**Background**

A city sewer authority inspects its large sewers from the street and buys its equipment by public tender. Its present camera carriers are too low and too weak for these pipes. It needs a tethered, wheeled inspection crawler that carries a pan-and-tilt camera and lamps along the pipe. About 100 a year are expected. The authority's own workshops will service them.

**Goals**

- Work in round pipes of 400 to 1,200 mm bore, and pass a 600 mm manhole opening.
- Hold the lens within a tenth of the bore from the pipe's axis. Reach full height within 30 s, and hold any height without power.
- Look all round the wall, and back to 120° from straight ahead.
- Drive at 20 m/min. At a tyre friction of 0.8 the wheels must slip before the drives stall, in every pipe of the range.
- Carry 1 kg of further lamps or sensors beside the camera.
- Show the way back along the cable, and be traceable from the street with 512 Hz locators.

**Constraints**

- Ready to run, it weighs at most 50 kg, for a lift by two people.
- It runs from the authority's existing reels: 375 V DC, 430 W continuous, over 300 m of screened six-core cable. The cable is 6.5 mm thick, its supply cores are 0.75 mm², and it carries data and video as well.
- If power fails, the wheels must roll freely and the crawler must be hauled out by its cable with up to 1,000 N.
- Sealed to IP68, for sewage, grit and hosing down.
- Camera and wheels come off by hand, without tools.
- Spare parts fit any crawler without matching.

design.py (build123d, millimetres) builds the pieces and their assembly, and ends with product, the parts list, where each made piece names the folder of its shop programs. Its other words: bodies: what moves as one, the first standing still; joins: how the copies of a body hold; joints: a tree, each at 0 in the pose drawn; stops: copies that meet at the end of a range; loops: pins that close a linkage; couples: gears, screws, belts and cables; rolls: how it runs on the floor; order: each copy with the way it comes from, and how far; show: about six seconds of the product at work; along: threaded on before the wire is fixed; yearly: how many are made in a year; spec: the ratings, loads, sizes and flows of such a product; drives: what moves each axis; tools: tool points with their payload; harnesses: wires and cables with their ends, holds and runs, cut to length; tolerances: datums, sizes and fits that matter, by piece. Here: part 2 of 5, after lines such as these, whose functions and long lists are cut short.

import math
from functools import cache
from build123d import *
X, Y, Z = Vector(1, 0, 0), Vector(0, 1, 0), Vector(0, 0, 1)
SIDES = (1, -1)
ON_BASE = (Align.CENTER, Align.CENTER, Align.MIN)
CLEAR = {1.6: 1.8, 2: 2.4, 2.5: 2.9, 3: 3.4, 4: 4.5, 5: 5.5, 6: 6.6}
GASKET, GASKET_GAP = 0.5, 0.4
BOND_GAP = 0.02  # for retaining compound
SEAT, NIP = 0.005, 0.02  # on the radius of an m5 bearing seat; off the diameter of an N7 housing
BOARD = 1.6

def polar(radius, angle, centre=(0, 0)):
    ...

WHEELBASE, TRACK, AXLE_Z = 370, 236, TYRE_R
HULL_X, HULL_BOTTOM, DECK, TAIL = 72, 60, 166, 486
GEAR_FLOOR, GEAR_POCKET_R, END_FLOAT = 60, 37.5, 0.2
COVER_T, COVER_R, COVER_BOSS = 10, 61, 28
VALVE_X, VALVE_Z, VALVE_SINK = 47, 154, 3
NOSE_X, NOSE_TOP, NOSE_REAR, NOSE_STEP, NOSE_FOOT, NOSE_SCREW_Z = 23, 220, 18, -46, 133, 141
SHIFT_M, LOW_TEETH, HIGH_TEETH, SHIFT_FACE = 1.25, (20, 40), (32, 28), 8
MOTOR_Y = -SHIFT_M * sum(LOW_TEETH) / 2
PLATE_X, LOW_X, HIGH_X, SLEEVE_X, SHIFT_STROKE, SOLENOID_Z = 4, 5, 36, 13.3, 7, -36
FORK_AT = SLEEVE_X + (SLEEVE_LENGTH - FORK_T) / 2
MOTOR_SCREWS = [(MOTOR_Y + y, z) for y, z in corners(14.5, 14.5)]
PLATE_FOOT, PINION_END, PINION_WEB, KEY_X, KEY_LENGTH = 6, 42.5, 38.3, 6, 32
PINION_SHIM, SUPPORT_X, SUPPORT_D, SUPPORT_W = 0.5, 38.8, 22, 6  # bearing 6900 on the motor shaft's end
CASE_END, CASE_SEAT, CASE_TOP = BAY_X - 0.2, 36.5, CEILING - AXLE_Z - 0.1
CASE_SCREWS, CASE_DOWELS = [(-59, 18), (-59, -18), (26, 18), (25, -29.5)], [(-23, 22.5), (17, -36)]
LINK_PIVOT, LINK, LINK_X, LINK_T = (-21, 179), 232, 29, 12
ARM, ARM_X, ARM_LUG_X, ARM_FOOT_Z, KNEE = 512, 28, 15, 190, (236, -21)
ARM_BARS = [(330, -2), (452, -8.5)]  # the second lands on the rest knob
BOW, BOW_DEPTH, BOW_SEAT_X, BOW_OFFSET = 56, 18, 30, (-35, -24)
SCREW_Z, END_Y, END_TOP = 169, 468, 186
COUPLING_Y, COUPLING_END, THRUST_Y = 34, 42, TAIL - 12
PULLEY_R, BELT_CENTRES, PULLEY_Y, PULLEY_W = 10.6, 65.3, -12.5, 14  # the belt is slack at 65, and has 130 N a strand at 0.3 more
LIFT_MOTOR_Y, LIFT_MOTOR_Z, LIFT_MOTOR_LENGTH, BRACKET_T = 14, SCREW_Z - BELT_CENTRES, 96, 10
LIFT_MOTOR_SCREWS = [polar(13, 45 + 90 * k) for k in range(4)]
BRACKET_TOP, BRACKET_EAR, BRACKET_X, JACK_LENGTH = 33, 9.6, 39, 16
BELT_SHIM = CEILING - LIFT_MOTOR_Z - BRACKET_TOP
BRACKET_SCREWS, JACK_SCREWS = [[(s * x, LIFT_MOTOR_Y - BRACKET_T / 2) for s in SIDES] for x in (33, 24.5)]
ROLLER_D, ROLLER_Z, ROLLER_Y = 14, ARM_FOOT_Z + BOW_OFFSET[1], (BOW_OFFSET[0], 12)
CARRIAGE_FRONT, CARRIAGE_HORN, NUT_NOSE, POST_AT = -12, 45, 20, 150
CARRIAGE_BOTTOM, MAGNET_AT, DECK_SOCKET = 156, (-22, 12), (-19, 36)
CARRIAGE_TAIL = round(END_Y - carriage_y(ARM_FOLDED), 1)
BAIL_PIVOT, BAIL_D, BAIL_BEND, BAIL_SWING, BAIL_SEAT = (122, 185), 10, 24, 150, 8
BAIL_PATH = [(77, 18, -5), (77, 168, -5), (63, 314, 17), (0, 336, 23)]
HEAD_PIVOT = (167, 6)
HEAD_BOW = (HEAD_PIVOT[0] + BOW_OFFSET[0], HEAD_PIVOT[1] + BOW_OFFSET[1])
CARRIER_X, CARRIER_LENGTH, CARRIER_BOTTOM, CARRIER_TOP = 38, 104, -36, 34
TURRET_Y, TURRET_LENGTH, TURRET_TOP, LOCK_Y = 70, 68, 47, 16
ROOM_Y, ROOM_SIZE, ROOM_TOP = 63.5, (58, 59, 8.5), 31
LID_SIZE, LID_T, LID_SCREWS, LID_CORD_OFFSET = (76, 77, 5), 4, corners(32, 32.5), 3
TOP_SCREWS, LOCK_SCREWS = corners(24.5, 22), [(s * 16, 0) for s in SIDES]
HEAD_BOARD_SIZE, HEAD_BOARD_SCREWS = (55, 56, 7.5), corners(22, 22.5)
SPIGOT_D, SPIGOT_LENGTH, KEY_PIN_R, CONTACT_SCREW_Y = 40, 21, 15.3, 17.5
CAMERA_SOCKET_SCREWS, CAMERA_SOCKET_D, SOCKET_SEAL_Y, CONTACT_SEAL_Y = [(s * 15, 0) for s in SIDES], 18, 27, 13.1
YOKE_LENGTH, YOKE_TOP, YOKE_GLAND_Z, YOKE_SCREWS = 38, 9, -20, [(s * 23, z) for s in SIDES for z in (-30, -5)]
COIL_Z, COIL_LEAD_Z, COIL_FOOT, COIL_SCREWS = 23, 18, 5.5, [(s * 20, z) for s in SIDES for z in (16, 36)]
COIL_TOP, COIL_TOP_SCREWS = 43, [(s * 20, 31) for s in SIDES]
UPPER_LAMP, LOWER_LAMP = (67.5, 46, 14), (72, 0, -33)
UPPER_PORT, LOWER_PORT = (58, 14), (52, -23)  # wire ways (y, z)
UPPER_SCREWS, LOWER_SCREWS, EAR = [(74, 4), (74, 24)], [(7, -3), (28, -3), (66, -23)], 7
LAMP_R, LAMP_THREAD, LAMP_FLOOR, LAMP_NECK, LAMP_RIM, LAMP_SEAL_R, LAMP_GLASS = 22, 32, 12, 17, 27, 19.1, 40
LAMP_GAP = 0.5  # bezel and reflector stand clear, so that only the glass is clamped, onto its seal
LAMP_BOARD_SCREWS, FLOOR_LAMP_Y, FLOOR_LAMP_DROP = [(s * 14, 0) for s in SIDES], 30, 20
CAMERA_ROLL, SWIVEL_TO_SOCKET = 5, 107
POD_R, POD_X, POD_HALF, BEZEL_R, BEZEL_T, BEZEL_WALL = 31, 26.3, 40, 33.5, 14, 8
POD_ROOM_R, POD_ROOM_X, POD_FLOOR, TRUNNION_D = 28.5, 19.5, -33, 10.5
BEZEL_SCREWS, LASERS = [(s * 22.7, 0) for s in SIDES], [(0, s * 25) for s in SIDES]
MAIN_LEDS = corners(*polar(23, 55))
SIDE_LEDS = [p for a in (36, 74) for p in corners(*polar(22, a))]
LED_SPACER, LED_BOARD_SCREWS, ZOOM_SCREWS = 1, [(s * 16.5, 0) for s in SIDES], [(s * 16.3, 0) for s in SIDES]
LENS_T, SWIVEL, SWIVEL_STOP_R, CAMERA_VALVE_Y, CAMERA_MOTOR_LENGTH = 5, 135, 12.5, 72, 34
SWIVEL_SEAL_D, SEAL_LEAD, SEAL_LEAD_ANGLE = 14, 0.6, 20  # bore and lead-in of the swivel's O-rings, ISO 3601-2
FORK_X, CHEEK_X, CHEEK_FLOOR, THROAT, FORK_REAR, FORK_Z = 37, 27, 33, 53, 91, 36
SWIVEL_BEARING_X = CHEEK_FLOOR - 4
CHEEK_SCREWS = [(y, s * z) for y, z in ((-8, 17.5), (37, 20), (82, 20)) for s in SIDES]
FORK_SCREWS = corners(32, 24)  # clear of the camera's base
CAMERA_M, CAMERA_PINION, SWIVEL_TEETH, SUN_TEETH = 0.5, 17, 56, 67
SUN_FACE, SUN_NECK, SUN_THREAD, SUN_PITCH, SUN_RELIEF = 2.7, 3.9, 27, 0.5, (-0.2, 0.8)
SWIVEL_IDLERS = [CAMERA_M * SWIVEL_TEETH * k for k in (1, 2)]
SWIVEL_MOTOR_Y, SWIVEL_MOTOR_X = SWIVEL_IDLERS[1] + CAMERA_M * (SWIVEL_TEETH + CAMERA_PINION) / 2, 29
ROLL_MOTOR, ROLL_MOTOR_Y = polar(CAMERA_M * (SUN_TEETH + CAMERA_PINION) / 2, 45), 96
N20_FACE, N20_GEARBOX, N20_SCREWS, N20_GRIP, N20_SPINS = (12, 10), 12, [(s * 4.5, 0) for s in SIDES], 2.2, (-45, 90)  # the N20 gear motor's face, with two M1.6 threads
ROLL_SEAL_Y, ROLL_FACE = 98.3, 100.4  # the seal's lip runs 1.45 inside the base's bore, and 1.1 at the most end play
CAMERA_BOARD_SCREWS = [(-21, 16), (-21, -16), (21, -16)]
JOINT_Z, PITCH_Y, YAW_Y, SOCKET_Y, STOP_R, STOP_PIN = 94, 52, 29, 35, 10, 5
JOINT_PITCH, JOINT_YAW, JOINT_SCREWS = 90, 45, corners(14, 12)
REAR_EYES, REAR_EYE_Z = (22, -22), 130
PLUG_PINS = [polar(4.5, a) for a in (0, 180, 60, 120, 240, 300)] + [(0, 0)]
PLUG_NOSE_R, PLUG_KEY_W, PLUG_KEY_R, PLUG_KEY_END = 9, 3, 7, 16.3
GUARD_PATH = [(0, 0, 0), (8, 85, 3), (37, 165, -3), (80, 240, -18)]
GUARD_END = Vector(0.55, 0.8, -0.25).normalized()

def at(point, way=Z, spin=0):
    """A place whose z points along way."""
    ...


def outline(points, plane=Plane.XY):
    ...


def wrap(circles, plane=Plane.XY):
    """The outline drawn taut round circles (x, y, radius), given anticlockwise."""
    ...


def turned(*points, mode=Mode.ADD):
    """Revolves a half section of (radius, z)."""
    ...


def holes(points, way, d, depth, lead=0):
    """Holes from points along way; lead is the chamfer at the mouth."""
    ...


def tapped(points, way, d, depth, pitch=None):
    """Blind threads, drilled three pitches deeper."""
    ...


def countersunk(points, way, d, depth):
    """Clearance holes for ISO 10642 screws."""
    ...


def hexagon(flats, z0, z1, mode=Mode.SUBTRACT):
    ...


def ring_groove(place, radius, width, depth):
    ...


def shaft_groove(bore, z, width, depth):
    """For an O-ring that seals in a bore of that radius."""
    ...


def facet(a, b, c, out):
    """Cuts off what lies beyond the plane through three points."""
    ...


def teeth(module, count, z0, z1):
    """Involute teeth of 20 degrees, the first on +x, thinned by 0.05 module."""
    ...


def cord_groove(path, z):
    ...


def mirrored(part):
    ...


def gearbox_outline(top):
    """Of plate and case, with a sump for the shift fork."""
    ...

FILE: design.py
def make_gear_case():
    """Keeps the grease on gears and dogs and off the boards, and carries the end of the motor's shaft."""
    with BuildPart() as case:
        extrude(Pos(PLATE_X, 0, 0) * gearbox_outline(CASE_TOP), CASE_END - PLATE_X, dir=X)
        with Locations((CASE_SEAT, 0, -25)):
            Box(20, 100, 30, align=(Align.MIN, Align.CENTER, Align.MAX), mode=Mode.SUBTRACT)
        # Rooms of the low wheel, of sleeve and fork, and of the high wheel; the hull's ceiling shuts the window through which the case is greased
        with BuildSketch(Plane.YZ):
            Circle(27)
            Rectangle(22, 30, align=(Align.CENTER, Align.MIN))
        extrude(amount=LOW_X + SHIFT_FACE + 1, mode=Mode.SUBTRACT)
        extrude(wrap([(0, SOLENOID_Z + 0.5, 8.5), (11.5, -14, 14), (0, -1, 25.8), (-11.5, -14, 14)], Plane.YZ), CASE_SEAT - 2.8, dir=X, mode=Mode.SUBTRACT)
        holes([(0, 0, 0)], X, 39.5, HIGH_X + SHIFT_FACE + 0.4)
        holes([(0, 0, 0)], X, 25, CASE_END)
        # Room of the pinions, and the bearing's boss
        holes([(0, MOTOR_Y, 0)], X, 44.5, PINION_END + 0.5)
        with Locations(at((SUPPORT_X, MOTOR_Y, 0), X)):
            Cylinder(SUPPORT_D / 2 + 2.5, SUPPORT_W, align=ON_BASE)
        holes([(SUPPORT_X, MOTOR_Y, 0)], X, SUPPORT_D, SUPPORT_W + END_FLOAT, lead=0.5)
        holes([(0, MOTOR_Y, 0)], X, 18, CASE_END)
        holes([(0, y, z) for y, z in CASE_SCREWS], X, CLEAR[4], CASE_SEAT)
        holes([(CASE_SEAT, y, z) for y, z in CASE_SCREWS], X, 7.5, CASE_END - CASE_SEAT)
        holes([(PLATE_X, y, z) for y, z in CASE_DOWELS], X, 4.02, 5, lead=0.4)
    return case.part


def make_drive_motor():
    with BuildPart() as motor:
        Box(40, 40, 40, align=(Align.CENTER, Align.CENTER, Align.MAX))
        chamfer(motor.edges().filter_by(Axis.X), 2)
        Cylinder(10.98, 6, align=ON_BASE)
        for start, length, d in ((20, 42, 36), (62, 56, 35), (118, 12, 32)):
            with Locations(at((start, 0, -20), X)):
                Cylinder(d / 2, length, align=ON_BASE)
        holes([(0, 0, 6)], -Z, 14.05, 20)
        holes([(y - MOTOR_Y, z) for y, z in MOTOR_SCREWS], -Z, 4, 10)
    return motor.part


def make_drive_shaft():
    seat, end = LOW_X + PLATE_X, SUPPORT_X + SUPPORT_W + PLATE_X
    with BuildPart() as shaft:
        turned((0, -14), (7, -14), (7, seat), (5.3, seat), (5, seat + 0.3), (5, end), (4.5, end + 0.5), (0, end + 0.5))
        with Locations((3.2, 0, KEY_X + PLATE_X)):
            Box(3, 3, KEY_LENGTH, align=(Align.MIN, Align.CENTER, Align.MIN), mode=Mode.SUBTRACT)
    return shaft.part


def make_key():
    with BuildPart() as key:
        Box(3, 3, KEY_LENGTH, align=(Align.MIN, Align.CENTER, Align.MIN))
    return key.part


def make_solenoid():
    with BuildPart() as solenoid:
        turned((0, -34), (17.5, -34), (17.5, 0), (7, 0), (7, 8), (4.03, 8), (4.03, SHIFT_STROKE - 14), (6.05, SHIFT_STROKE - 14), (6.05, -28), (0, -28))
    return solenoid.part


def make_plunger():
    end = PLATE_X + FORK_AT
    with BuildPart() as plunger:
        turned((0, -28), (6, -28), (6, -14), (4, -14), (4, end), (0, end))
        holes([(0, 0, end)], -Z, 4, 9)
    return plunger.part


# ---------------------------------------------------------------- lift

def make_motor_bracket():  # two jack screws push it down from the ceiling, and so draw the belt taut
    top, ear = BRACKET_TOP, BRACKET_TOP - BRACKET_EAR
    with BuildPart() as bracket:
        with BuildSketch() as face:
            add(outline([(-17, -16), (17, -16), (17, ear), (BRACKET_X, ear), (BRACKET_X, top), (-BRACKET_X, top), (-BRACKET_X, ear), (-17, ear)]))
            fillet(face.vertices().filter_by(lambda v: abs(v.X) < 20), 4.2)
        extrude(amount=BRACKET_T)
        holes([(0, 0)], Z, 16, BRACKET_T, lead=0.4)
        countersunk([(x, y, BRACKET_T) for x, y in LIFT_MOTOR_SCREWS], -Z, 3, BRACKET_T)
        holes([(x, top, BRACKET_T / 2) for x, _ in BRACKET_SCREWS], -Y, CLEAR[4], BRACKET_EAR)
        holes([(x, top, BRACKET_T / 2) for x, _ in JACK_SCREWS], -Y, 4, BRACKET_EAR)
    return bracket.part


def make_belt_shim():  # peeled from 6 to the gap that the jack screws have opened, slid in and clamped: the centres go from 61 to 67
    with BuildPart() as shim:
        with BuildSketch():
            Rectangle(12, BRACKET_T)
            with Locations((5, 0)):
                SlotCenterToCenter(10, CLEAR[4], mode=Mode.SUBTRACT)
        extrude(amount=BELT_SHIM)
    return shim.part


def make_lift_motor():
    with BuildPart() as motor:
        turned((0, -LIFT_MOTOR_LENGTH), (16, -LIFT_MOTOR_LENGTH), (16, 0), (7.98, 0), (7.98, 8), (4.03, 8), (4.03, -10), (0, -10))
        holes(LIFT_MOTOR_SCREWS, -Z, 3, 8)
    return motor.part


def shaft_flat(z0, z1):
    with Locations((3, 0, z0)):
        Box(3, 10, z1 - z0, align=(Align.MIN, Align.CENTER, Align.MIN), mode=Mode.SUBTRACT)


def make_lift_shaft():
    end = LIFT_MOTOR_Y - PULLEY_Y
    with BuildPart() as shaft:
        turned((0, -10), (4, -10), (4, end - 0.6), (3.4, end), (0, end))
        shaft_flat(end - PULLEY_W, end)
    return shaft.part


def make_pulley():  # HTD 5M, 14 teeth
    with BuildPart() as pulley:
        turned((0, 0), (13.5, 0), (13.5, 2), (PULLEY_R, 2), (PULLEY_R, PULLEY_W - 2), (13.5, PULLEY_W - 2), (13.5, PULLEY_W), (0, PULLEY_W))
        with BuildSketch():
            Circle(4 + BOND_GAP)
            with Locations((5 + BOND_GAP, 0)):
                Rectangle(4, 10, mode=Mode.SUBTRACT)
        extrude(amount=PULLEY_W, mode=Mode.SUBTRACT)
        holes([(0, 0, PULLEY_W / 2)], X, 3, PULLEY_R)  # set screw on the flat
    return pulley.part


def make_belt():
    with BuildPart() as belt:
        with BuildSketch():
            SlotCenterToCenter(BELT_CENTRES, 2 * PULLEY_R + 3.4, rotation=90)
            SlotCenterToCenter(BELT_CENTRES, 2 * PULLEY_R, rotation=90, mode=Mode.SUBTRACT)
        extrude(amount=4.5, both=True)
    return belt.part


def make_pulley_shaft():  # carries the upper pulley through the nose block's bearing and seal; the lead screw is pinned in its socket
    seat, track, head = PULLEY_Y + PULLEY_W, NOSE_REAR - 7.5, NOSE_REAR + 1.5
    with BuildPart() as shaft:
        turned((0, PULLEY_Y), (3.2, PULLEY_Y), (4, PULLEY_Y + 1), (4, seat), (4.6, seat), (4.995, seat + 0.7), (4.995, track), (5.5, track), (6, track + 1.4), (6, head), (8.5, head),
               (8.5, COUPLING_END), (6.8, COUPLING_END), (6, COUPLING_END - 0.8), (6, COUPLING_END - 18), (0, COUPLING_END - 18))
        shaft_flat(PULLEY_Y, seat)
        holes([(-9, 0, COUPLING_Y)], X, 3, 18)
    return shaft.part


def make_lead_screw():
    """Tr14 x 3 with machined ends."""
    start, end = COUPLING_END - 17, TAIL + 5
    with BuildPart() as screw:
        turned((0, start), (5, start), (5.98, start + 1), (5.98, 52), (7, 53), (7, THRUST_Y), (5 + SEAT, THRUST_Y), (5 + SEAT, TAIL - 1), (5, TAIL - 1), (5, end - 0.5), (4.5, end), (0, end))
        holes([(-9, 0, COUPLING_Y)], X, 3, 18)
    return screw.part


def make_locknut():  # KM0
    with BuildPart() as nut:
        turned((5, 0), (6.75, 0), (9, 1.3), (9, 4), (5, 4))
        with PolarLocations(9, 4):
            Box(4, 3, 4, align=ON_BASE, mode=Mode.SUBTRACT)
    return nut.part


def make_lead_nut():
    with BuildPart() as nut:
        turned((7.05, -NUT_NOSE), (10, -NUT_NOSE), (10, 0), (14, 0), (14, 18), (12, 22), (7.05, 22))
    return nut.part


def make_carriage():
    """Its origin lies on the arm's pivot."""
    low, screw = CARRIAGE_BOTTOM - ARM_FOOT_Z, SCREW_Z - ARM_FOOT_Z
    with BuildPart() as carriage:
        with BuildSketch(Plane.XY.offset(low)):
            with Locations((0, CARRIAGE_TAIL)):
                Rectangle(2 * BOW_SEAT_X, CARRIAGE_TAIL + CARRIAGE_HORN, align=(Align.CENTER, Align.MAX))
            with Locations((0, CARRIAGE_FRONT)):
                Rectangle(36, 50, align=(Align.CENTER, Align.MAX), mode=Mode.SUBTRACT)
        extrude(amount=21)
        with BuildSketch(Plane.YZ) as lug:
            add(outline([(CARRIAGE_FRONT, low), (CARRIAGE_TAIL, low), (CARRIAGE_TAIL, -8), (6, 10), (CARRIAGE_FRONT, 10)]))
            fillet(lug.vertices().group_by(Axis.Y)[-1], 11)
        extrude(amount=ARM_LUG_X, both=True)
        holes([(-ARM_LUG_X, 0, 0)], X, 8, 2 * ARM_LUG_X)
        holes([(0, CARRIAGE_FRONT, screw)], Y, 20, NUT_NOSE + 2)  # the nut's M20 x 1 nose
        holes([(0, CARRIAGE_FRONT, screw)], Y, 19, 50)
        holes([(*MAGNET_AT, low)], Z, 10.1, 4)  # magnet for the home switch
        for s in SIDES:
            holes([(s * BOW_SEAT_X, ROLLER_Y[0], BOW_OFFSET[1])], -s * X, 8, 12)
            tapped([(s * BOW_SEAT_X, ROLLER_Y[1], BOW_OFFSET[1])], -s * X, 8, 13)
    return carriage.part


PIVOT_SHANK = [(0, -11), (3.2, -11), (4, -10.2), (4, -2), (3.15, -2), (3.15, 0), (4.82, 0), (4.97, 0.15), (4.97, LINK_T + 1.2)]


def make_pivot_screw():
    neck = LINK_T + 1.2
    with BuildPart() as screw:
        turned(*PIVOT_SHANK, (8.5, neck), (8.5, neck + 1.7), (7.8, neck + 2.4), (0, neck + 2.4))
        hexagon(5, neck - 2, neck + 2.4)
        holes([(0, 0, neck)], -Z, 5, 3)
    return screw.part


def make_bail_screw():
    """Its shoulder sits deep and close in the rail, which spares the thread's neck."""
    neck, r = LINK_T + 1.2, 4.99
    with BuildPart() as screw:
        turned(*[(x, z - BAIL_SEAT) for x, z in PIVOT_SHANK[:6]], (r - 0.15, -BAIL_SEAT), (r, 0.15 - BAIL_SEAT), (r, neck), (8.5, neck), (8.5, neck + 1.7), (7.8, neck + 2.4), (0, neck + 2.4))
        hexagon(5, neck - 2, neck + 2.4)
        holes([(0, 0, neck)], -Z, 5, 3)
    return screw.part


def make_roller_pin():
    neck, end = LINK_T + 1.2, 21.2
    with BuildPart() as pin:
        turned(*PIVOT_SHANK, (7, neck), (7, 14.7), (3.97, 14.7), (3.97, end - 0.4), (3.6, end), (0, end))
        hexagon(4, end - 4, end)
        holes([(0, 0, end)], -Z, 4, 5)
    return pin.part


def make_roller():
    r = ROLLER_D / 2
    with BuildPart() as roller:
        turned((4.3, 0), (r - 0.4, 0), (r, 0.4), (r, 6.2), (r - 0.4, 6.6), (4, 6.6), (4, 0.3))
    return roller.part


def make_front_link():
    with BuildPart() as link:
        extrude(wrap([(0, 0, 11), (LINK, 0, 9.5)]), LINK_T / 2, both=True)
        chamfer(link.edges().filter_by(lambda e: abs(e.center().Z) > LINK_T / 2 - 1), 0.8)
        holes([(0, 0, LINK_T / 2)], -Z, 10, LINK_T, lead=0.3)
        holes([(LINK, 0, LINK_T / 2)], -Z, 12, LINK_T, lead=0.3)
        holes([(-11, 0, 0)], X, 5, 8)  # set screw on the pin
        holes([(POST_AT, 0, LINK_T / 2)], -Z, 3, LINK_T)  # cable post
    return link.part


def make_lift_arm():
    web = 14
    with BuildPart() as arm:
        extrude(wrap([(0, 0, 10), (*KNEE, 11), (ARM, 0, 12), (ARM - 45, 2, 16), (60, 2, 16)]), ARM_X, both=True)
        # A channel for the cable, open downward, with a fork at each end
        with BuildSketch(Plane.XZ.offset(-web)):
            with Locations((ARM / 2, 0)):
                Rectangle(ARM + 40, 2 * ARM_LUG_X + 2)
            for start, end in ((24, KNEE[0] - 16), (KNEE[0] + 16, ARM - 24)):
                with Locations(((start + end) / 2, 0)):
                    RectangleRounded(end - start, 2 * ARM_X - 10, 6.5)
        extrude(amount=60, mode=Mode.SUBTRACT)
        with BuildSketch(Plane.XZ):
            with Locations((0, 0), (ARM, 0)):
                RectangleRounded(84, 2 * ARM_LUG_X + 2, 6.5)
        extrude(amount=-20, mode=Mode.SUBTRACT)
        holes([(u, 0, -ARM_X) for u in (0, ARM)], Z, 12, 2 * ARM_X)
        holes([(*KNEE, -ARM_X)], Z, 8, 2 * ARM_X)
        holes([(u, n, -ARM_X) for u, n in ARM_BARS], Z, 6 - NIP, 2 * ARM_X)
    return arm.part


def make_bowed_link():
    with BuildPart() as link:
        with BuildSketch():
            SlotArc(Edge.make_three_point_arc((0, 0), (ARM / 2, BOW), (ARM, 0)), BOW_DEPTH)
            with Locations((0, 0), (ARM, 0)):
                Circle(11.5)
        extrude(amount=LINK_T)
        holes([(0, 0), (ARM, 0)], Z, 12, LINK_T)
    return link.part


BAIL_POINTS = BAIL_PATH + [(-x, y, z) for x, y, z in BAIL_PATH[-2::-1]]


def make_bail():
    with BuildPart() as bail:
        with BuildLine() as path:
            FilletPolyline(*BAIL_POINTS, radius=BAIL_BEND)
        with BuildSketch(Plane(BAIL_POINTS[0], z_dir=Y)):
            Circle(BAIL_D / 2)
        sweep(path=path.wire())
    return bail.part


def make_bail_lug():
    _, start, drop = BAIL_PATH[0]
    down = polar(1, -90 - BAIL_SWING)
    heel = (BAIL_PIVOT[1] - AXLE_Z - COVER_R - 2 - 11 * down[1]) / down[0]
    with BuildPart() as lug:
        with BuildSketch():
            add(wrap([(0, 0, 9.5), (8, 9, 4), (heel, 11, 2)]))
            add(outline([(0, -9.5), (start, -9.5), (start, drop + BAIL_D / 2), (start + 22, drop + BAIL_D / 2), (start + 22, 4), polar(4, 74, (8, 9))]))
        extrude(amount=LINK_T / 2, both=True)
        holes([(0, 0, LINK_T / 2)], -Z, 10.3, LINK_T, lead=0.3)
    return lug.part


# ---------------------------------------------------------------- head

def clipped_square(width, length, corner):
    with BuildSketch() as sketch:
        Rectangle(width, length)
        chamfer(sketch.vertices(), corner)
    return sketch.sketch


def lid_cord(more=0):
    width, length, corner = ROOM_SIZE
    grow = LID_CORD_OFFSET + more
    with BuildSketch() as sketch:
        with Locations((0, ROOM_Y)):
            RectangleRounded(width + 2 * grow, length + 2 * grow, corner + grow)
    return sketch.sketch


def make_carrier():
    with BuildPart() as carrier:
        with Locations((0, CARRIER_LENGTH / 2, CARRIER_BOTTOM)):
            Box(2 * CARRIER_X, CARRIER_LENGTH, CARRIER_TOP - CARRIER_BOTTOM, align=ON_BASE)
        for s in SIDES:
            facet((s * 24, 0, CARRIER_TOP), (s * CARRIER_X, 0, 20), (s * CARRIER_X, 44, CARRIER_TOP), Z)
        with BuildSketch(Plane.XY.offset(CARRIER_TOP)):
            with Locations((0, TURRET_Y)):
                add(clipped_square(2 * CARRIER_X, TURRET_LENGTH, 9))
        extrude(amount=TURRET_TOP - CARRIER_TOP)
        chamfer(carrier.edges().group_by(Axis.Z)[-1], 4)
        # Board room with the groove of its lid's O-ring, camera socket and wire ways
        with BuildSketch(Plane.XY.offset(CARRIER_BOTTOM)):
            with Locations((0, ROOM_Y)):
                RectangleRounded(*ROOM_SIZE)
        extrude(amount=ROOM_TOP - CARRIER_BOTTOM, mode=Mode.SUBTRACT)
        cord_groove(lid_cord, CARRIER_BOTTOM)
        holes([(0, 0, 0)], Y, SPIGOT_D, SPIGOT_LENGTH + 2, lead=1)
        holes([(0, SPIGOT_LENGTH + 2, 0)], Y, CAMERA_SOCKET_D, 13, lead=1)
        holes([(0, SPIGOT_LENGTH + 2, -KEY_PIN_R)], Y, 4 - NIP, 8.5)
        tapped([(x, SPIGOT_LENGTH + 2, z) for x, z in CAMERA_SOCKET_SCREWS], Y, 2, 7)
        holes([(0, LOCK_Y, CARRIER_TOP)], -Z, 8, 16)
        holes([(0, TURRET_Y, TURRET_TOP)], -Z, 30, 7)
        holes([(0, TURRET_Y, TURRET_TOP)], -Z, 29, 10)
        holes([(0, TURRET_Y, TURRET_TOP)], -Z, 12, 17)
        holes([(0, CARRIER_LENGTH, YOKE_GLAND_Z)], -Y, 10.5, 12)
        holes([(0, CARRIER_LENGTH, COIL_LEAD_Z)], -Y, 7, 12)
        for s in SIDES:
            holes([(s * CARRIER_X, *p) for p in (UPPER_PORT, LOWER_PORT)], -s * X, 7, 10)
            tapped([(s * CARRIER_X, *p) for p in UPPER_SCREWS + LOWER_SCREWS], -s * X, 3, 5.8)
        tapped([(x, CARRIER_LENGTH, z) for x, z in YOKE_SCREWS], -Y, 4, 7.2)
        tapped([(x, CARRIER_LENGTH, z) for x, z in COIL_SCREWS], -Y, 3, 7)
        tapped([(x, ROOM_Y + y, CARRIER_BOTTOM) for x, y in LID_SCREWS], Z, 3, 7)
        tapped([(x, ROOM_Y + y, ROOM_TOP) for x, y in HEAD_BOARD_SCREWS], Z, 2.5, 4.2)
        tapped([(x, TURRET_Y + y, TURRET_TOP) for x, y in TOP_SCREWS], -Z, 2.5, 5)
        tapped([(x, LOCK_Y + y, CARRIER_TOP) for x, y in LOCK_SCREWS], -Z, 2.5, 5)
    return carrier.part


def make_carrier_lid():
    with BuildPart() as lid:
        with BuildSketch():
            RectangleRounded(*LID_SIZE)
        extrude(amount=LID_T)
        holes(LID_SCREWS, Z, CLEAR[3], LID_T)
        holes([(0, 0)], Z, 5, LID_T)  # fill valve
    return lid.part


def make_top_plate():
    with BuildPart() as plate:
        extrude(clipped_square(2 * CARRIER_X - 11, TURRET_LENGTH - 10, 6), 2)
        holes([(0, 0)], Z, 37.5, 2)  # holds the cap's O-ring
        holes(TOP_SCREWS, Z, CLEAR[2.5], 2)
    return plate.part


def make_top_cap():
    """Closes the socket for further lamps."""
    with BuildPart() as cap:
        turned((11, -7.5), (14.4, -7.5), (15, -6.9), (15, -2), (14.2, -2), (14.2, 0), (23, 0), (23, 4), (26, 4), (26, 12.5), (24.5, 14), (0, 14), (0, 4), (11, 4))
        holes([(*polar(28.8, 15 + 30 * k), 4) for k in range(12)], Z, 8, 10)
    return cap.part


def make_lock_plate():
    with BuildPart() as plate:
        with BuildSketch():
            SlotOverall(46, 24)
        extrude(amount=2)
        holes([(0, 0)], Z, 14.5, 2)  # holds the lock screw's O-ring
        holes(LOCK_SCREWS, Z, CLEAR[2.5], 2)
    return plate.part


def make_lock_screw():
    """A wing screw whose dog point enters the camera's spigot."""
    with BuildPart() as screw:
        turned((0, -19.5), (2, -19.5), (2.45, -19), (2.45, -13.5), (3.3, -13.5), (4, -12.8), (4, -3), (3.15, -3), (3.15, 0), (8, 0), (8, 2), (12.5, 2), (12.5, 5), (11.5, 6), (0, 6))
        with Locations(*[(0, s * 13, 1.7) for s in SIDES]):
            Box(30, 20, 5, align=ON_BASE, mode=Mode.SUBTRACT)
    return screw.part


def make_head_yoke():
    rear = CARRIER_LENGTH + YOKE_LENGTH
    with BuildPart() as yoke:
        with Locations((0, CARRIER_LENGTH, CARRIER_BOTTOM)):
            Box(2 * BOW_SEAT_X, YOKE_LENGTH, YOKE_TOP - CARRIER_BOTTOM, align=(Align.CENTER, Align.MIN, Align.MIN))
        with BuildSketch(Plane.YZ) as lug:
            with Locations((rear, YOKE_TOP)):
                Rectangle(HEAD_PIVOT[0] - rear, YOKE_TOP - HEAD_PIVOT[1] + 10, align=(Align.MIN, Align.MAX))
            with Locations(HEAD_PIVOT):
                Circle(10)
            fillet(lug.vertices().filter_by(lambda v: v.X > rear + 1 and abs(v.Y - YOKE_TOP) < 0.01), 7)
        extrude(amount=ARM_LUG_X, both=True)
        holes([(-ARM_LUG_X, *HEAD_PIVOT)], X, 8, 2 * ARM_LUG_X)
        for s in SIDES:
            tapped([(s * BOW_SEAT_X, *HEAD_BOW)], -s * X, 8, 13)
        holes([(0, rear, YOKE_GLAND_Z)], -Y, 12, 11)  # gland M12 x 1.5
        holes([(0, rear, YOKE_GLAND_Z)], -Y, 10.5, YOKE_LENGTH)
        ring_groove(at((0, CARRIER_LENGTH, YOKE_GLAND_Z), -Y), 7.75, 2.1, 1.15)
        holes([(x, rear, z) for x, z in YOKE_SCREWS], -Y, CLEAR[4], YOKE_LENGTH)
        holes([(x, rear, z) for x, z in YOKE_SCREWS], -Y, 7.5, YOKE_LENGTH - 19)
        tapped([(x, CARRIER_LENGTH + y, YOKE_TOP) for x, y in COIL_TOP_SCREWS], -Z, 3, 7)
    return yoke.part


def make_coil_housing():
    """Plastic, so that the locating coil's field gets out."""
    with BuildPart() as housing:
        with BuildSketch():
            with Locations((0, COIL_Z - COIL_TOP)):
                RectangleRounded(56, COIL_TOP - YOKE_TOP, 4, align=(Align.CENTER, Align.MIN))
        extrude(amount=YOKE_LENGTH)
        chamfer(housing.edges().group_by(Axis.Z)[-1], 2)
        holes([(0, 0)], Z, 18, 35, lead=0.3)
        ring_groove(at((0, 0, 0), -Z), 11, 2.1, 1.15)
        holes([(x, COIL_Z - z) for x, z in COIL_SCREWS], Z, CLEAR[3], YOKE_LENGTH)
        holes([(x, COIL_Z - z, COIL_FOOT) for x, z in COIL_SCREWS], Z, 7.4, YOKE_LENGTH)
        holes([(x, COIL_Z - COIL_TOP, y) for x, y in COIL_TOP_SCREWS], Y, CLEAR[3], COIL_TOP - YOKE_TOP)
    return housing.part


def lamp_seat(centre, depth):
    """Thread, wire room and seal groove behind a lamp."""
    holes([centre], Y, LAMP_THREAD, 9)
    holes([centre], Y, LAMP_THREAD - 1, depth)
    ring_groove(at(centre, -Y), LAMP_SEAL_R, 1.6, 0.95)


def lamp_port(port, screws, reach):
    holes([(CARRIER_X, *port)], X, 7, reach)
    ring_groove(at((CARRIER_X, *port), -X), 5.75, 2.1, 1.15)
    holes([(CARRIER_X, *p) for p in screws], X, CLEAR[3], EAR)


def make_upper_lamp_arm():
    x, y, z = UPPER_LAMP
    with BuildPart() as arm:
        extrude(wrap([(CARRIER_X + 1, z + 16, 1), (CARRIER_X + 1, z - 16, 1), (x, z, LAMP_R)], Plane.XZ.offset(-y)), 34, dir=Y)
        with Locations((CARRIER_X + EAR, y + 22, z)):
            Box(60, 20, 60, align=(Align.MIN, Align.MIN, Align.CENTER), mode=Mode.SUBTRACT)
        lamp_seat(UPPER_LAMP, 18)
        lamp_port(UPPER_PORT, UPPER_SCREWS, 20)
    return arm.part


def make_right_lamp_arm():
    x, y, z = LOWER_LAMP
    with BuildPart() as arm:
        extrude(wrap([(CARRIER_X + 1, z + LAMP_R - 1, 1), (CARRIER_X + 1, CARRIER_BOTTOM + 1, 1), (x, z, LAMP_R)], Plane.XZ.offset(-y)), 72, dir=Y)
        with Locations((CARRIER_X + EAR, y + 60, z)):
            Box(60, 20, 60, align=(Align.MIN, Align.MIN, Align.CENTER), mode=Mode.SUBTRACT)
        with Locations((CARRIER_X, y, z + LAMP_R - 2)):
            Box(EAR, 35, 16, align=Align.MIN)
        lamp_seat(LOWER_LAMP, 57)
        lamp_port(LOWER_PORT, LOWER_SCREWS, 30)
        # Seat of the floor lamp
        holes([(x, FLOOR_LAMP_Y, z)], -Z, 12, LAMP_R)
        holes([(x, FLOOR_LAMP_Y, z - FLOOR_LAMP_DROP)], -Z, 16, 5)
    return arm.part


def make_left_lamp_arm():
    return mirrored(make_right_lamp_arm())


def make_lamp_barrel():
    neck = LAMP_THREAD / 2
    with BuildPart() as barrel:
        turned((12, -7), (neck - 0.6, -7), (neck, -6.4), (neck, -2), (neck - 0.8, -2), (neck - 0.8, 0), (LAMP_R, 0), (LAMP_R, LAMP_NECK), (20.2, LAMP_NECK), (20.2, LAMP_NECK + 2), (21, LAMP_NECK + 2),
               (21, LAMP_RIM - 0.3), (20.7, LAMP_RIM), (17.5, LAMP_RIM), (17.5, LAMP_FLOOR), (4.5, LAMP_FLOOR), (4.5, 4), (12, 4))
        ring_groove(at((0, 0, LAMP_RIM)), LAMP_SEAL_R, 1.6, 0.95)
        tapped([(x, y, LAMP_FLOOR) for x, y in LAMP_BOARD_SCREWS], -Z, 2, 4.2)
    return barrel.part


def make_lamp_bezel():
    """Its bore centres the glass on the seal."""
    glass, seat, relief, skirt = LAMP_RIM + 3, LAMP_GLASS / 2 + 0.1, LAMP_RIM + LAMP_GAP, LAMP_R + 0.2
    with BuildPart() as bezel:
        turned((skirt, LAMP_NECK), (23, LAMP_NECK), (23.5, LAMP_NECK + 0.5), (23.5, glass + 0.5), (22, glass + 2), (19.8, glass + 2), (19, glass + 1.2), (19, glass), (seat, glass), (seat, relief + 0.4), (seat + 0.4, relief),
               (21.2, relief), (21.2, relief - 2.5), (21, relief - 2.5), (21, LAMP_NECK + LAMP_GAP), (skirt, LAMP_NECK + LAMP_GAP))
    return bezel.part


def make_reflector():
    height = LAMP_RIM - LAMP_FLOOR - BOARD - LAMP_GAP
    with BuildPart() as reflector:
        turned((9, 0), (9.8, 0), (17.4, height - 1), (17.4, height), (17, height))
    return reflector.part


def make_panel_unit(thread, length, head, height, window=0):  # drawn in one with the sealing ring under its head
    """A sealed lamp, camera or socket with a threaded body."""
    with BuildPart() as unit:
        turned((0, -length), (thread / 2, -length), (thread / 2, 0), (head / 2, 0), (head / 2, height - 0.5), (head / 2 - 0.5, height), (0, height))
        if window:
            holes([(0, 0, height)], -Z, window, 1)
    return unit.part


def make_camera_socket():  # the key pin passes its flange, and so sets its contacts to the camera's
    face, r = SPIGOT_LENGTH, CAMERA_SOCKET_D / 2 - 0.05
    with BuildPart() as socket:
        turned((0, face), (19.5, face), (19.5, face + 2), (r, face + 2), (r, face + 11.5), (r - 0.5, face + 12), (0, face + 12))
        shaft_groove(CAMERA_SOCKET_D / 2, SOCKET_SEAL_Y, 2.1, 1.15)
        holes([(0, KEY_PIN_R, face)], Z, 4.1, 2)
        countersunk([(x, y, face) for x, y in CAMERA_SOCKET_SCREWS], Z, 2, 2)
    return socket.part


# ---------------------------------------------------------------- camera

def make_camera_base():
    """Its origin lies in the face that bears on the carrier."""
    r, end, seat, thread = SPIGOT_D / 2 - 0.03, SPIGOT_LENGTH, 13 - NIP / 4, SUN_THREAD / 2
    near, far = SUN_RELIEF
    with BuildPart() as base:
        turned((29.4, -10.3), (32.6, -10.3), (33, -9.9), (33, -2), (31, 0), (r, 0), (r, 4), (18.8, 4), (18.8, 6.1), (r, 6.1), (r, end - 1), (r - 1, end),
               (11.8, end), (11.5, end - 0.5), (11.5, 15.7), (11, 14.3), (11, 10), (seat, 10), (seat, far + 0.3), (thread - SUN_PITCH / 2, far),  # two bearings 6803
               (thread + 0.1, far), (thread + 0.1, near), (thread, near), (thread, -3), (29, -3), (29, -9.7))  # the sun gear's thread and its relief
        holes([(0, -SPIGOT_D / 2, LOCK_Y)], Y, 5, 4.5)
        holes([(0, KEY_PIN_R, end)], -Z, 4.2, 7, lead=0.9)  # takes the carrier's key pin
        holes([(SPIGOT_D / 2, 0, CONTACT_SCREW_Y)], -X, 3, 10)  # set screw that keys the contact plug
    return base.part


def make_thrust_washer():  # takes knocks on the camera off the roll bearings
    with BuildPart() as washer:
        with BuildSketch():
            Circle(32.5)
            Circle(29, mode=Mode.SUBTRACT)
        extrude(amount=0.5)
    return washer.part


def make_sun_gear():  # screwed into the base, it clamps the roll bearings' outer rings and so keeps the fork on
    r = SUN_THREAD / 2
    with BuildPart() as gear:
        teeth(CAMERA_M, SUN_TEETH, 0, SUN_FACE)
        turned((0, SUN_FACE), (r - 0.5, SUN_FACE), (r - 0.5, SUN_NECK), (r, SUN_NECK), (r, 5.7), (r - 0.3, 6), (0, 6))
        holes([(0, 0)], Z, 22.5, 6)
    return gear.part


def fork_section():
    with BuildSketch() as sketch:
        with BuildLine():
            for s in SIDES:
                ThreePointArc((-FORK_X, s * 27), (0, s * FORK_Z), (FORK_X, s * 27))
                Line((s * FORK_X, -27), (s * FORK_X, 27))
        make_face()
    return sketch.sketch


FORK_ROOM = (2 * SWIVEL_MOTOR_X, 48, 5.5)
ROLL_MOTOR_SEAT, SWIVEL_MOTOR_SEAT = at((*ROLL_MOTOR, ROLL_MOTOR_Y), Z, N20_SPINS[0]), at((SWIVEL_MOTOR_X, SWIVEL_MOTOR_Y, 0), X, N20_SPINS[1])


def motor_seat(place):
    """Pilot and sunk screws of a camera motor."""
    way, above = Plane(place).z_dir, lambda z: [(place * Pos(x, y, z)).position for x, y in N20_SCREWS]
    holes([place.position], way, 4, 4.4)
    holes(above(0), way, CLEAR[1.6], N20_GRIP)
    holes(above(N20_GRIP), way, 3.3, 2.2)


def make_camera_fork():
    with BuildPart() as fork:
        extrude(Plane.XZ.offset(-FORK_REAR) * fork_section(), FORK_REAR + 30)
        with BuildSketch(Plane.YZ):
            add(wrap([(0, 0, 24), (THROAT - 5, 0, 30.5)]))
            with Locations((THROAT, 0)):
                Rectangle(10, 61)
                Rectangle(FORK_REAR, 2 * FORK_Z + 2, align=(Align.MIN, Align.CENTER))
        extrude(amount=FORK_X + 1, both=True, mode=Mode.INTERSECT)
        with Locations((0, THROAT, 0)):
            Box(2 * CHEEK_X, 100, 100, align=(Align.CENTER, Align.MAX, Align.CENTER), mode=Mode.SUBTRACT)
        # Motor room, gear pocket in one cheek and wire way in the other
        with BuildSketch(Plane.XZ.offset(-FORK_REAR)):
            RectangleRounded(*FORK_ROOM)
        extrude(amount=FORK_REAR - THROAT - 3, mode=Mode.SUBTRACT)
        for s in SIDES:
            extrude(Plane.YZ.offset(s * FORK_X) * cheek_pocket(), FORK_X - CHEEK_FLOOR, dir=-s * X, mode=Mode.SUBTRACT)
            holes([(s * CHEEK_FLOOR, 0, 0)], -s * X, 18, CHEEK_FLOOR - SWIVEL_BEARING_X, lead=0.3)  # H7: bearing 6701 slides in on its trunnion
            holes([(s * CHEEK_FLOOR, 0, 0)], -s * X, SWIVEL_SEAL_D, 5.5)
            with Locations(at((s * SWIVEL_BEARING_X, 0, 0), -s * X)):
                Cone(SWIVEL_SEAL_D / 2 + SEAL_LEAD * math.tan(math.radians(SEAL_LEAD_ANGLE)), SWIVEL_SEAL_D / 2, SEAL_LEAD, align=ON_BASE, mode=Mode.SUBTRACT)
            holes([(s * CHEEK_FLOOR, 0, 0)], -s * X, 12.4, 7)
            tapped([(s * FORK_X, y, z) for y, z in CHEEK_SCREWS], -s * X, 2, 5.2)
        extrude(wrap([(17, 0, 6.5), (66, 0, 6.5)], Plane.YZ.offset(-CHEEK_FLOOR)), 3, dir=X, mode=Mode.SUBTRACT)
        holes([(-CHEEK_FLOOR, 66, 0)], X, 10, 5)
        holes([(CHEEK_FLOOR, y, 0) for y in SWIVEL_IDLERS], -X, 4, 4.2)
        motor_seat(SWIVEL_MOTOR_SEAT)
        tapped([(x, FORK_REAR, z) for x, z in FORK_SCREWS], -Y, 3, 7)
        holes([(CHEEK_FLOOR, -SWIVEL_STOP_R, 0)], -X, 3 - NIP, 7)  # stop pin
        holes([(0, CAMERA_VALVE_Y, -FORK_Z)], Z, 5, 13)  # fill valve
        holes([(0, CAMERA_VALVE_Y, -FORK_Z)], Z, 9, VALVE_SINK)
    return fork.part


def cheek_pocket():
    return wrap([(0, 0, 15.5), (SWIVEL_MOTOR_Y - 7, 0, 15.5)])


def cheek_outline():
    return wrap([(0, 0, 23.5), (FORK_REAR - 8, -20.5, 6), (FORK_REAR - 8, 20.5, 6)])

def make_cheek_cover():
    with BuildPart() as cover:
        extrude(cheek_outline(), 3.1)
        chamfer(cover.edges().group_by(Axis.Z)[-1], 1.5)
        # A disc, and a tongue that runs from it round the swivel's axis
        ring_groove(at((43, 0, 3.1)), 14, 1.6, 0.6)
        with BuildSketch(Plane.XY.offset(3.1)):
            SlotCenterPoint((21.5, 0), (0, 0), 23.2)
            SlotCenterPoint((21.5, 0), (0, 0), 20, mode=Mode.SUBTRACT)
            with Locations((43, 0)):
                Circle(14, mode=Mode.SUBTRACT)
        extrude(amount=-0.6, mode=Mode.SUBTRACT)
        holes([(43, y, 3.1) for y in (-9, 0, 9)], -Z, 3.5, 0.8)
        countersunk([(y, z, 3.1) for y, z in CHEEK_SCREWS], -Z, 2, 3.1)
    return cover.part


def make_cheek_gasket():
    with BuildPart() as gasket:
        extrude(cheek_outline(), GASKET)
        extrude(cheek_pocket(), GASKET, mode=Mode.SUBTRACT)
        holes(CHEEK_SCREWS, Z, CLEAR[2], GASKET)
    return gasket.part


def make_fork_gasket():
    with BuildPart() as gasket:
        with BuildSketch():
            add(fork_section())
            RectangleRounded(*FORK_ROOM, mode=Mode.SUBTRACT)
        extrude(amount=GASKET)
        holes(FORK_SCREWS, Z, CLEAR[3], GASKET)
    return gasket.part


def make_roll_plate():
    """Closes the fork and carries the hollow roll shaft; z counts from the swivel axis."""
    front, seat, r = FORK_REAR + GASKET_GAP, SWIVEL_TO_SOCKET, 8.5 - SEAT
    back = ROLL_SEAL_Y + 2.5
    with BuildPart() as plate:
        extrude(Plane.XY.offset(front) * fork_section(), ROLL_MOTOR_Y - front)
        turned((0, 96), (28.7, 96), (28.7, ROLL_SEAL_Y), (27, ROLL_SEAL_Y), (27, back), (28, back), (28, back + 0.4), (27.1, back + 1.2), (26.1, back + 1.2), (26.1, ROLL_FACE), (9.8, ROLL_FACE),
               (9.8, seat), (r, seat), (r, seat + 10), (8.1, seat + 10), (8.1, seat + 11.1), (r, seat + 11.1), (r, seat + 12.2), (8.2, seat + 12.5), (0, seat + 12.5))  # seal groove, and a groove for DIN 471 17
        holes([(0, 0, front)], Z, 12.5, 30)
        # The pocket's flanks hold the motor's gearbox against turning
        with BuildSketch(Plane(ROLL_MOTOR_SEAT)):
            RectangleRounded(N20_FACE[0] + 4, N20_FACE[1] + 0.2, 2.2)
        extrude(amount=front - ROLL_MOTOR_Y, mode=Mode.SUBTRACT)
        motor_seat(ROLL_MOTOR_SEAT)
        countersunk([(x, y, ROLL_MOTOR_Y) for x, y in FORK_SCREWS], -Z, 3, 5)
        tapped([(x, y, front) for x, y in CAMERA_BOARD_SCREWS], Z, 2, 4)
    return plate.part


def make_roll_seal():  # a PTFE jacket whose lips face the water and spread 0.15 beyond groove and bore; its spring is left out
    with BuildPart() as seal:
        turned((26.85, 0.4), (27, 0), (27.4, 0), (27.5, 1.6), (28.4, 1.6), (28.5, 0), (29, 0), (29.15, 0.4), (28.95, 1), (28.85, 2.4), (27, 2.4), (27, 1))
    return seal.part


def make_slip_ring():
    with BuildPart() as rotor:
        turned((0, -8), (6.23, -8), (6.23, 13), (3.03, 13), (3.03, 3), (0, 3))
    return rotor.part


def make_slip_ring_plug():  # its O-ring passes clear of the set screw's hole, and seals in the narrower bore behind it
    with BuildPart() as plug:
        turned((0, 3), (3, 3), (3, 14), (9, 14), (9, 11.5), (10.96, 11.5), (10.96, 14.4), (11.48, 15.8), (11.48, SPIGOT_LENGTH), (0, SPIGOT_LENGTH))
        shaft_groove(11, CONTACT_SEAL_Y, 1.6, 0.95)
        holes([(11.5, 0, CONTACT_SCREW_Y)], -X, 3.05, 2)
    return plug.part


def make_camera_motor():
    with BuildPart() as motor:
        with BuildSketch():
            Circle(N20_FACE[0] / 2)
            Rectangle(2 * N20_FACE[0], N20_FACE[1], mode=Mode.INTERSECT)
        extrude(amount=-CAMERA_MOTOR_LENGTH)
        Box(*N20_FACE, N20_GEARBOX, align=(Align.CENTER, Align.CENTER, Align.MAX))
        Cylinder(1.98, 0.7, align=ON_BASE)
        holes([(0, 0, 0.7)], -Z, 3.04, 3.7)
        holes(N20_SCREWS, -Z, 1.6, 2.5)
    return motor.part


def d_section(play):
    """The 3 mm motor shaft with its flat."""
    with BuildSketch() as sketch:
        Circle(1.5 + play)
        with Locations((1 + play, 0)):
            Rectangle(1, 4, align=(Align.MIN, Align.CENTER), mode=Mode.SUBTRACT)
    return sketch.sketch


def make_camera_shaft():
    with BuildPart() as shaft:
        Cylinder(1.5, 7, align=ON_BASE)
        extrude(d_section(0), 10.7)
    return shaft.part


def make_camera_pinion():
    with BuildPart() as pinion:
        teeth(CAMERA_M, CAMERA_PINION, 0, 3)
        extrude(d_section(BOND_GAP), 3, mode=Mode.SUBTRACT)
    return pinion.part


def make_swivel_idler():
    with BuildPart() as idler:
        teeth(CAMERA_M, SWIVEL_TEETH, 0.4, 3.4)
        Cylinder(4.5, 4.1, align=ON_BASE)
        holes([(0, 0)], Z, 4.05, 4.1)
    return idler.part


# The shoulder that stops on the pod passes free through the swivel seal; a cone of 18 degrees then leads the seal onto its seat
TRUNNION = [(0, POD_ROOM_X + 0.3), (TRUNNION_D / 2 - 0.3, POD_ROOM_X + 0.3), (TRUNNION_D / 2 + 0.015, POD_ROOM_X + 0.8), (TRUNNION_D / 2 + 0.015, POD_X), (5.65, POD_X), (6 + SEAT, POD_X + 1.1),
            (6 + SEAT, CHEEK_FLOOR), (7, CHEEK_FLOOR), (7, CHEEK_FLOOR + 0.8), (0, CHEEK_FLOOR + 0.8)]


def make_gear_trunnion():
    with BuildPart() as trunnion:
        turned(*TRUNNION)
        teeth(CAMERA_M, SWIVEL_TEETH, CHEEK_FLOOR + 0.5, CHEEK_FLOOR + 3.5)
        tapped([(0, 0, CHEEK_FLOOR + 3.5)], -Z, 5, 8)  # for the puller; the other trunnion is then driven out from within
    return trunnion.part


def make_wire_trunnion():
    with BuildPart() as trunnion:
        turned(*TRUNNION)
        holes([(0, 0, CHEEK_FLOOR + 0.8)], -Z, 8, 15, lead=1)
    return trunnion.part


def flatted(radius, half):
    with BuildSketch() as sketch:
        Circle(radius)
        Rectangle(2 * half, 3 * radius, mode=Mode.INTERSECT)
    return sketch.sketch


def make_pod():
    """The lens looks along +z."""
    front = POD_HALF - BEZEL_T - GASKET_GAP
    with BuildPart() as pod:
        turned((0, -POD_HALF), (POD_R - 5, -POD_HALF), (POD_R, 5 - POD_HALF), (POD_R, front - 12), (BEZEL_R, front - 2), (BEZEL_R, front), (0, front))
        Box(2 * POD_X, 100, 100, mode=Mode.INTERSECT)
        # Cooling flutes
        for s in SIDES:
            for x in (-15, -5, 5, 15):
                with BuildSketch(Plane.XZ.offset(s * (math.sqrt(POD_R ** 2 - (abs(x) + 2.5) ** 2) - 0.8))):
                    with Locations((x, -12)):
                        SlotOverall(42, 5, rotation=90)
                extrude(amount=s * 8, mode=Mode.SUBTRACT)
        # Room for the zoom block
        with BuildSketch(Plane.XY.offset(front)):
            RectangleRounded(2 * POD_ROOM_X, 45, 8.5)
        extrude(amount=POD_FLOOR - front, mode=Mode.SUBTRACT)
        for s in SIDES:
            holes([(s * POD_X, 0, 0)], -s * X, TRUNNION_D, 8)
        # The groove in which the fork's pin ends the swivel
        with BuildSketch(Plane.YZ.offset(POD_X)):
            SlotArc(Edge.make_three_point_arc(*[polar(SWIVEL_STOP_R, 90 + k * (SWIVEL - 0.5)) for k in (-1, 0, 1)]), 3.2)
        extrude(amount=-2.5, mode=Mode.SUBTRACT)
        tapped([(x, y, front) for x, y in BEZEL_SCREWS], -Z, 2.5, 6)
        tapped([(x, y, POD_FLOOR) for x, y in ZOOM_SCREWS], -Z, 2, 3.8)
    return pod.part


def make_pod_bezel():
    back, floor = POD_HALF - BEZEL_T, POD_HALF - BEZEL_WALL
    face = lambda points: [(x, y, POD_HALF) for x, y in points]
    with BuildPart() as bezel:
        turned((0, back), (BEZEL_R, back), (BEZEL_R, POD_HALF - 2), (BEZEL_R - 2, POD_HALF), (0, POD_HALF))
        Box(2 * POD_X, 100, 100, mode=Mode.INTERSECT)
        extrude(Plane.XY.offset(back) * flatted(POD_ROOM_R, POD_ROOM_X), floor - back, mode=Mode.SUBTRACT)
        fillet(bezel.edges().filter_by(Axis.Z).filter_by(lambda e: abs(abs(e.center().X) - POD_ROOM_X) < 0.01), 4.5)
        holes(face([(0, 0)]), -Z, 30, 3)
        holes(face([(0, 0)]), -Z, 26, BEZEL_WALL)
        # Each lens and laser window is bonded onto a shoulder, which takes the water's pressure
        for places, d, depth, lead, bore in ((MAIN_LEDS, 9, LENS_T, 0.3, 7), (SIDE_LEDS, 4, LENS_T, 0.3, 3.1), (LASERS, 6, 1, 0, 3.4)):
            holes(face(places), -Z, d, depth, lead)
            holes(face(places), -Z, bore, BEZEL_WALL)
        holes(face(BEZEL_SCREWS), -Z, CLEAR[2.5], BEZEL_T)
        holes(face(BEZEL_SCREWS), -Z, 5, 3)
        tapped([(x, y, floor) for x, y in LED_BOARD_SCREWS], Z, 2, 3.1)
    return bezel.part


def make_pod_gasket():
    with BuildPart() as gasket:
        extrude(flatted(BEZEL_R, POD_X), GASKET)
        extrude(flatted(POD_ROOM_R, POD_ROOM_X), GASKET, mode=Mode.SUBTRACT)
        holes(BEZEL_SCREWS, Z, CLEAR[2.5], GASKET)
    return gasket.part


def make_zoom_block():
    with BuildPart() as block:
        with Locations((0, 0, -24)):
            Box(27, 32, 36, align=ON_BASE)
        turned((0, 12), (11, 12), (11, 29), (9, 29), (8, 27.5), (0, 28.5))
        with Locations((0, 0, POD_FLOOR)):
            Box(20, 20, 9, align=ON_BASE)
            Box(38, 20, 2, align=ON_BASE)
        holes([(x, y, POD_FLOOR) for x, y in ZOOM_SCREWS], Z, CLEAR[2], 2)
    return block.part


# ---------------------------------------------------------------- tail

def make_rear_guard():
    with BuildPart() as guard:
        with BuildSketch():
            SlotCenterToCenter(2 * REAR_EYES[0], 31)
        extrude(amount=11)
        chamfer(guard.edges().group_by(Axis.Z)[-1], 1.5)
        holes([(x, 0, 11) for x in REAR_EYES], -Z, 22.5, 11, lead=1)
        countersunk([(0, 0, 11)], -Z, 5, 11)
    return guard.part


def stop_slot(plane, middle, swing):
    """The curved slot in which a pin ends a swing."""
    with BuildSketch(plane) as sketch:
        SlotArc(Edge.make_three_point_arc(*[polar(STOP_R, middle + k * (swing - 0.6)) for k in (-1, 0, 1)]), STOP_PIN + 0.2)
    extrude(sketch.sketch, 30, both=True, mode=Mode.SUBTRACT)


def make_tether_fork():
    with BuildPart() as fork:
        with BuildSketch(Plane.YZ):
            add(wrap([(1, 17, 1), (1, -17, 1), (PITCH_Y, 0, 15)]))
        extrude(amount=28, both=True)
        with Locations((0, 8, 0)):
            Box(40, 80, 50, align=(Align.CENTER, Align.MIN, Align.CENTER), mode=Mode.SUBTRACT)
        holes([(0, 0, 0)], Y, 22, 8)
        holes([(x, 0, z) for x, z in JOINT_SCREWS], Y, CLEAR[5], 8)
        holes([(-28, PITCH_Y, 0)], X, 8, 56)
        stop_slot(Plane.YZ.shift_origin((0, PITCH_Y, 0)), 0, JOINT_PITCH)
    return fork.part


def make_knuckle():
    with BuildPart() as knuckle:
        with BuildSketch(Plane.YZ):
            add(wrap([(0, 0, 13.5), (YAW_Y - 11, -15, 3), (YAW_Y + 4, -15, 3), (YAW_Y + 4, 15, 3), (YAW_Y - 11, 15, 3)]))
        extrude(amount=19.7, both=True)
        with Locations((0, YAW_Y - 7, 0)):
            Box(24, 60, 50, align=(Align.CENTER, Align.MAX, Align.CENTER), mode=Mode.SUBTRACT)
        holes([(0, YAW_Y + 7, 0)], -Y, 20, 14, lead=1)
        holes([(-20, 0, 0)], X, 6, 40)
        holes([(0, YAW_Y, -18)], Z, 6, 36)
        holes([(-20, STOP_R, 0)], X, STOP_PIN - NIP, 40)
        for s in SIDES:
            holes([(STOP_R, YAW_Y, s * 18)], -s * Z, STOP_PIN - NIP, 7)
    return knuckle.part


def make_socket_yoke():
    with BuildPart() as yoke:
        extrude(wrap([(0, 0, 15), (13, SOCKET_Y - 2, 2), (-13, SOCKET_Y - 2, 2)]), 26.3, both=True)
        with Locations((0, SOCKET_Y - 11, 0)):
            Box(40, 60, 36.6, align=(Align.CENTER, Align.MAX, Align.CENTER), mode=Mode.SUBTRACT)
        holes([(0, SOCKET_Y, 0)], -Y, 20, 11)
        holes([(0, 0, -27)], Z, 8, 54)
        stop_slot(Plane.XY, 0, JOINT_YAW)
    return yoke.part


def make_joint_screw():
    with BuildPart() as screw:
        turned((0, -7.5), (2.4, -7.5), (3, -6.9), (3, -1.6), (2.3, -1.6), (2.3, 0), (3.7, 0), (3.96, 0.3), (3.96, 8.9), (7.5, 8.9), (7.5, 10.5), (7, 11), (0, 11))
        hexagon(4, 7.5, 11)
        holes([(0, 0, 11)], -Z, 4, 4.5)
    return screw.part


def plug_key(play, reach, mode):
    """The socket's polarising key, whose round end leads in; with play, its way in plug shell and insert."""
    with BuildSketch(Plane.XZ.offset(play - PLUG_KEY_R)) as sketch:
        with Locations((0, PLUG_KEY_END - 5.5)):
            SlotOverall(11 + 4 * play, PLUG_KEY_W + play, rotation=90)
    extrude(sketch.sketch, reach, dir=Y, mode=mode)


def make_tether_socket():
    """The plug enters one way only, 8 before it seats; the key takes the cable's twist off the contacts."""
    bore = PLUG_NOSE_R + 0.03
    with BuildPart() as socket:
        turned((0, -11), (10, -11), (10, 0), (14.5, 0), (14.5, 4), (13, 4), (13, 18), (11, 18), (11, 16.85), (bore + 0.3, 16.85), (bore, 16.55), (bore, 8), (0, 8))
        plug_key(0, 3, Mode.ADD)
    return socket.part


def make_plug_insert():
    """Bonded with its keyway in line with the shell's slot."""
    with BuildPart() as insert:
        turned((0, 8), (7.98, 8), (7.98, 32), (0, 32))
        plug_key(0.2, 2, Mode.SUBTRACT)
    return insert.part


def make_plug_nut():
    with BuildPart() as nut:
        turned((13, 7), (16.2, 7), (17, 7.8), (17, 24), (15.5, 25.5), (10.1, 25.5), (10.1, 21), (13.3, 21), (13.3, 17.5), (13, 17.5))
    return nut.part


def make_plug_shell():
    nose = PLUG_NOSE_R - 0.03
    with BuildPart() as shell:
        turned((8, 9), (nose - 0.4, 9), (nose, 10), (nose, 18), (11.9, 18), (11.9, 21), (10, 21), (10, 48), (8.5, 74), (8.5, 88), (5, 88), (5, 103), (4.5, 104), (3.5, 104), (3.5, 66), (6.5, 66), (6.5, 46), (8, 46))
        plug_key(0.1, 3, Mode.SUBTRACT)
    return shell.part


def make_potting():
    """Fills the shell behind the insert, round the solder joints, the cores and the cable's end."""
    with BuildPart() as potting:
        turned((0, 32), (7.98, 32), (7.98, 45.98), (6.48, 45.98), (6.48, 66), (3.25, 66), (3.25, 38), (0, 38))
        holes([(x, y, 32) for x, y in PLUG_PINS], Z, 2, 6)
    return potting.part


@cache
def guard_line():
    return Edge.make_spline([Vector(p) + Y * 18 * (k == 0) for k, p in enumerate(GUARD_PATH)], tangents=[Y, GUARD_END])


def make_bend_guard():
    with BuildPart() as guard:
        with BuildSketch(Plane.XZ):
            Circle(8)
            Circle(5, mode=Mode.SUBTRACT)
        sweep(path=Wire([Edge.make_line((0, 0, 0), guard_line() @ 0), guard_line()]))
    return guard.part


def make_guard_sleeve():
    with BuildPart() as sleeve:
        turned((8.4, -10), (9, -10), (9.5, -9.5), (9.5, 9.5), (9, 10), (7.9, 10), (7.9, -9.5))
    return sleeve.part
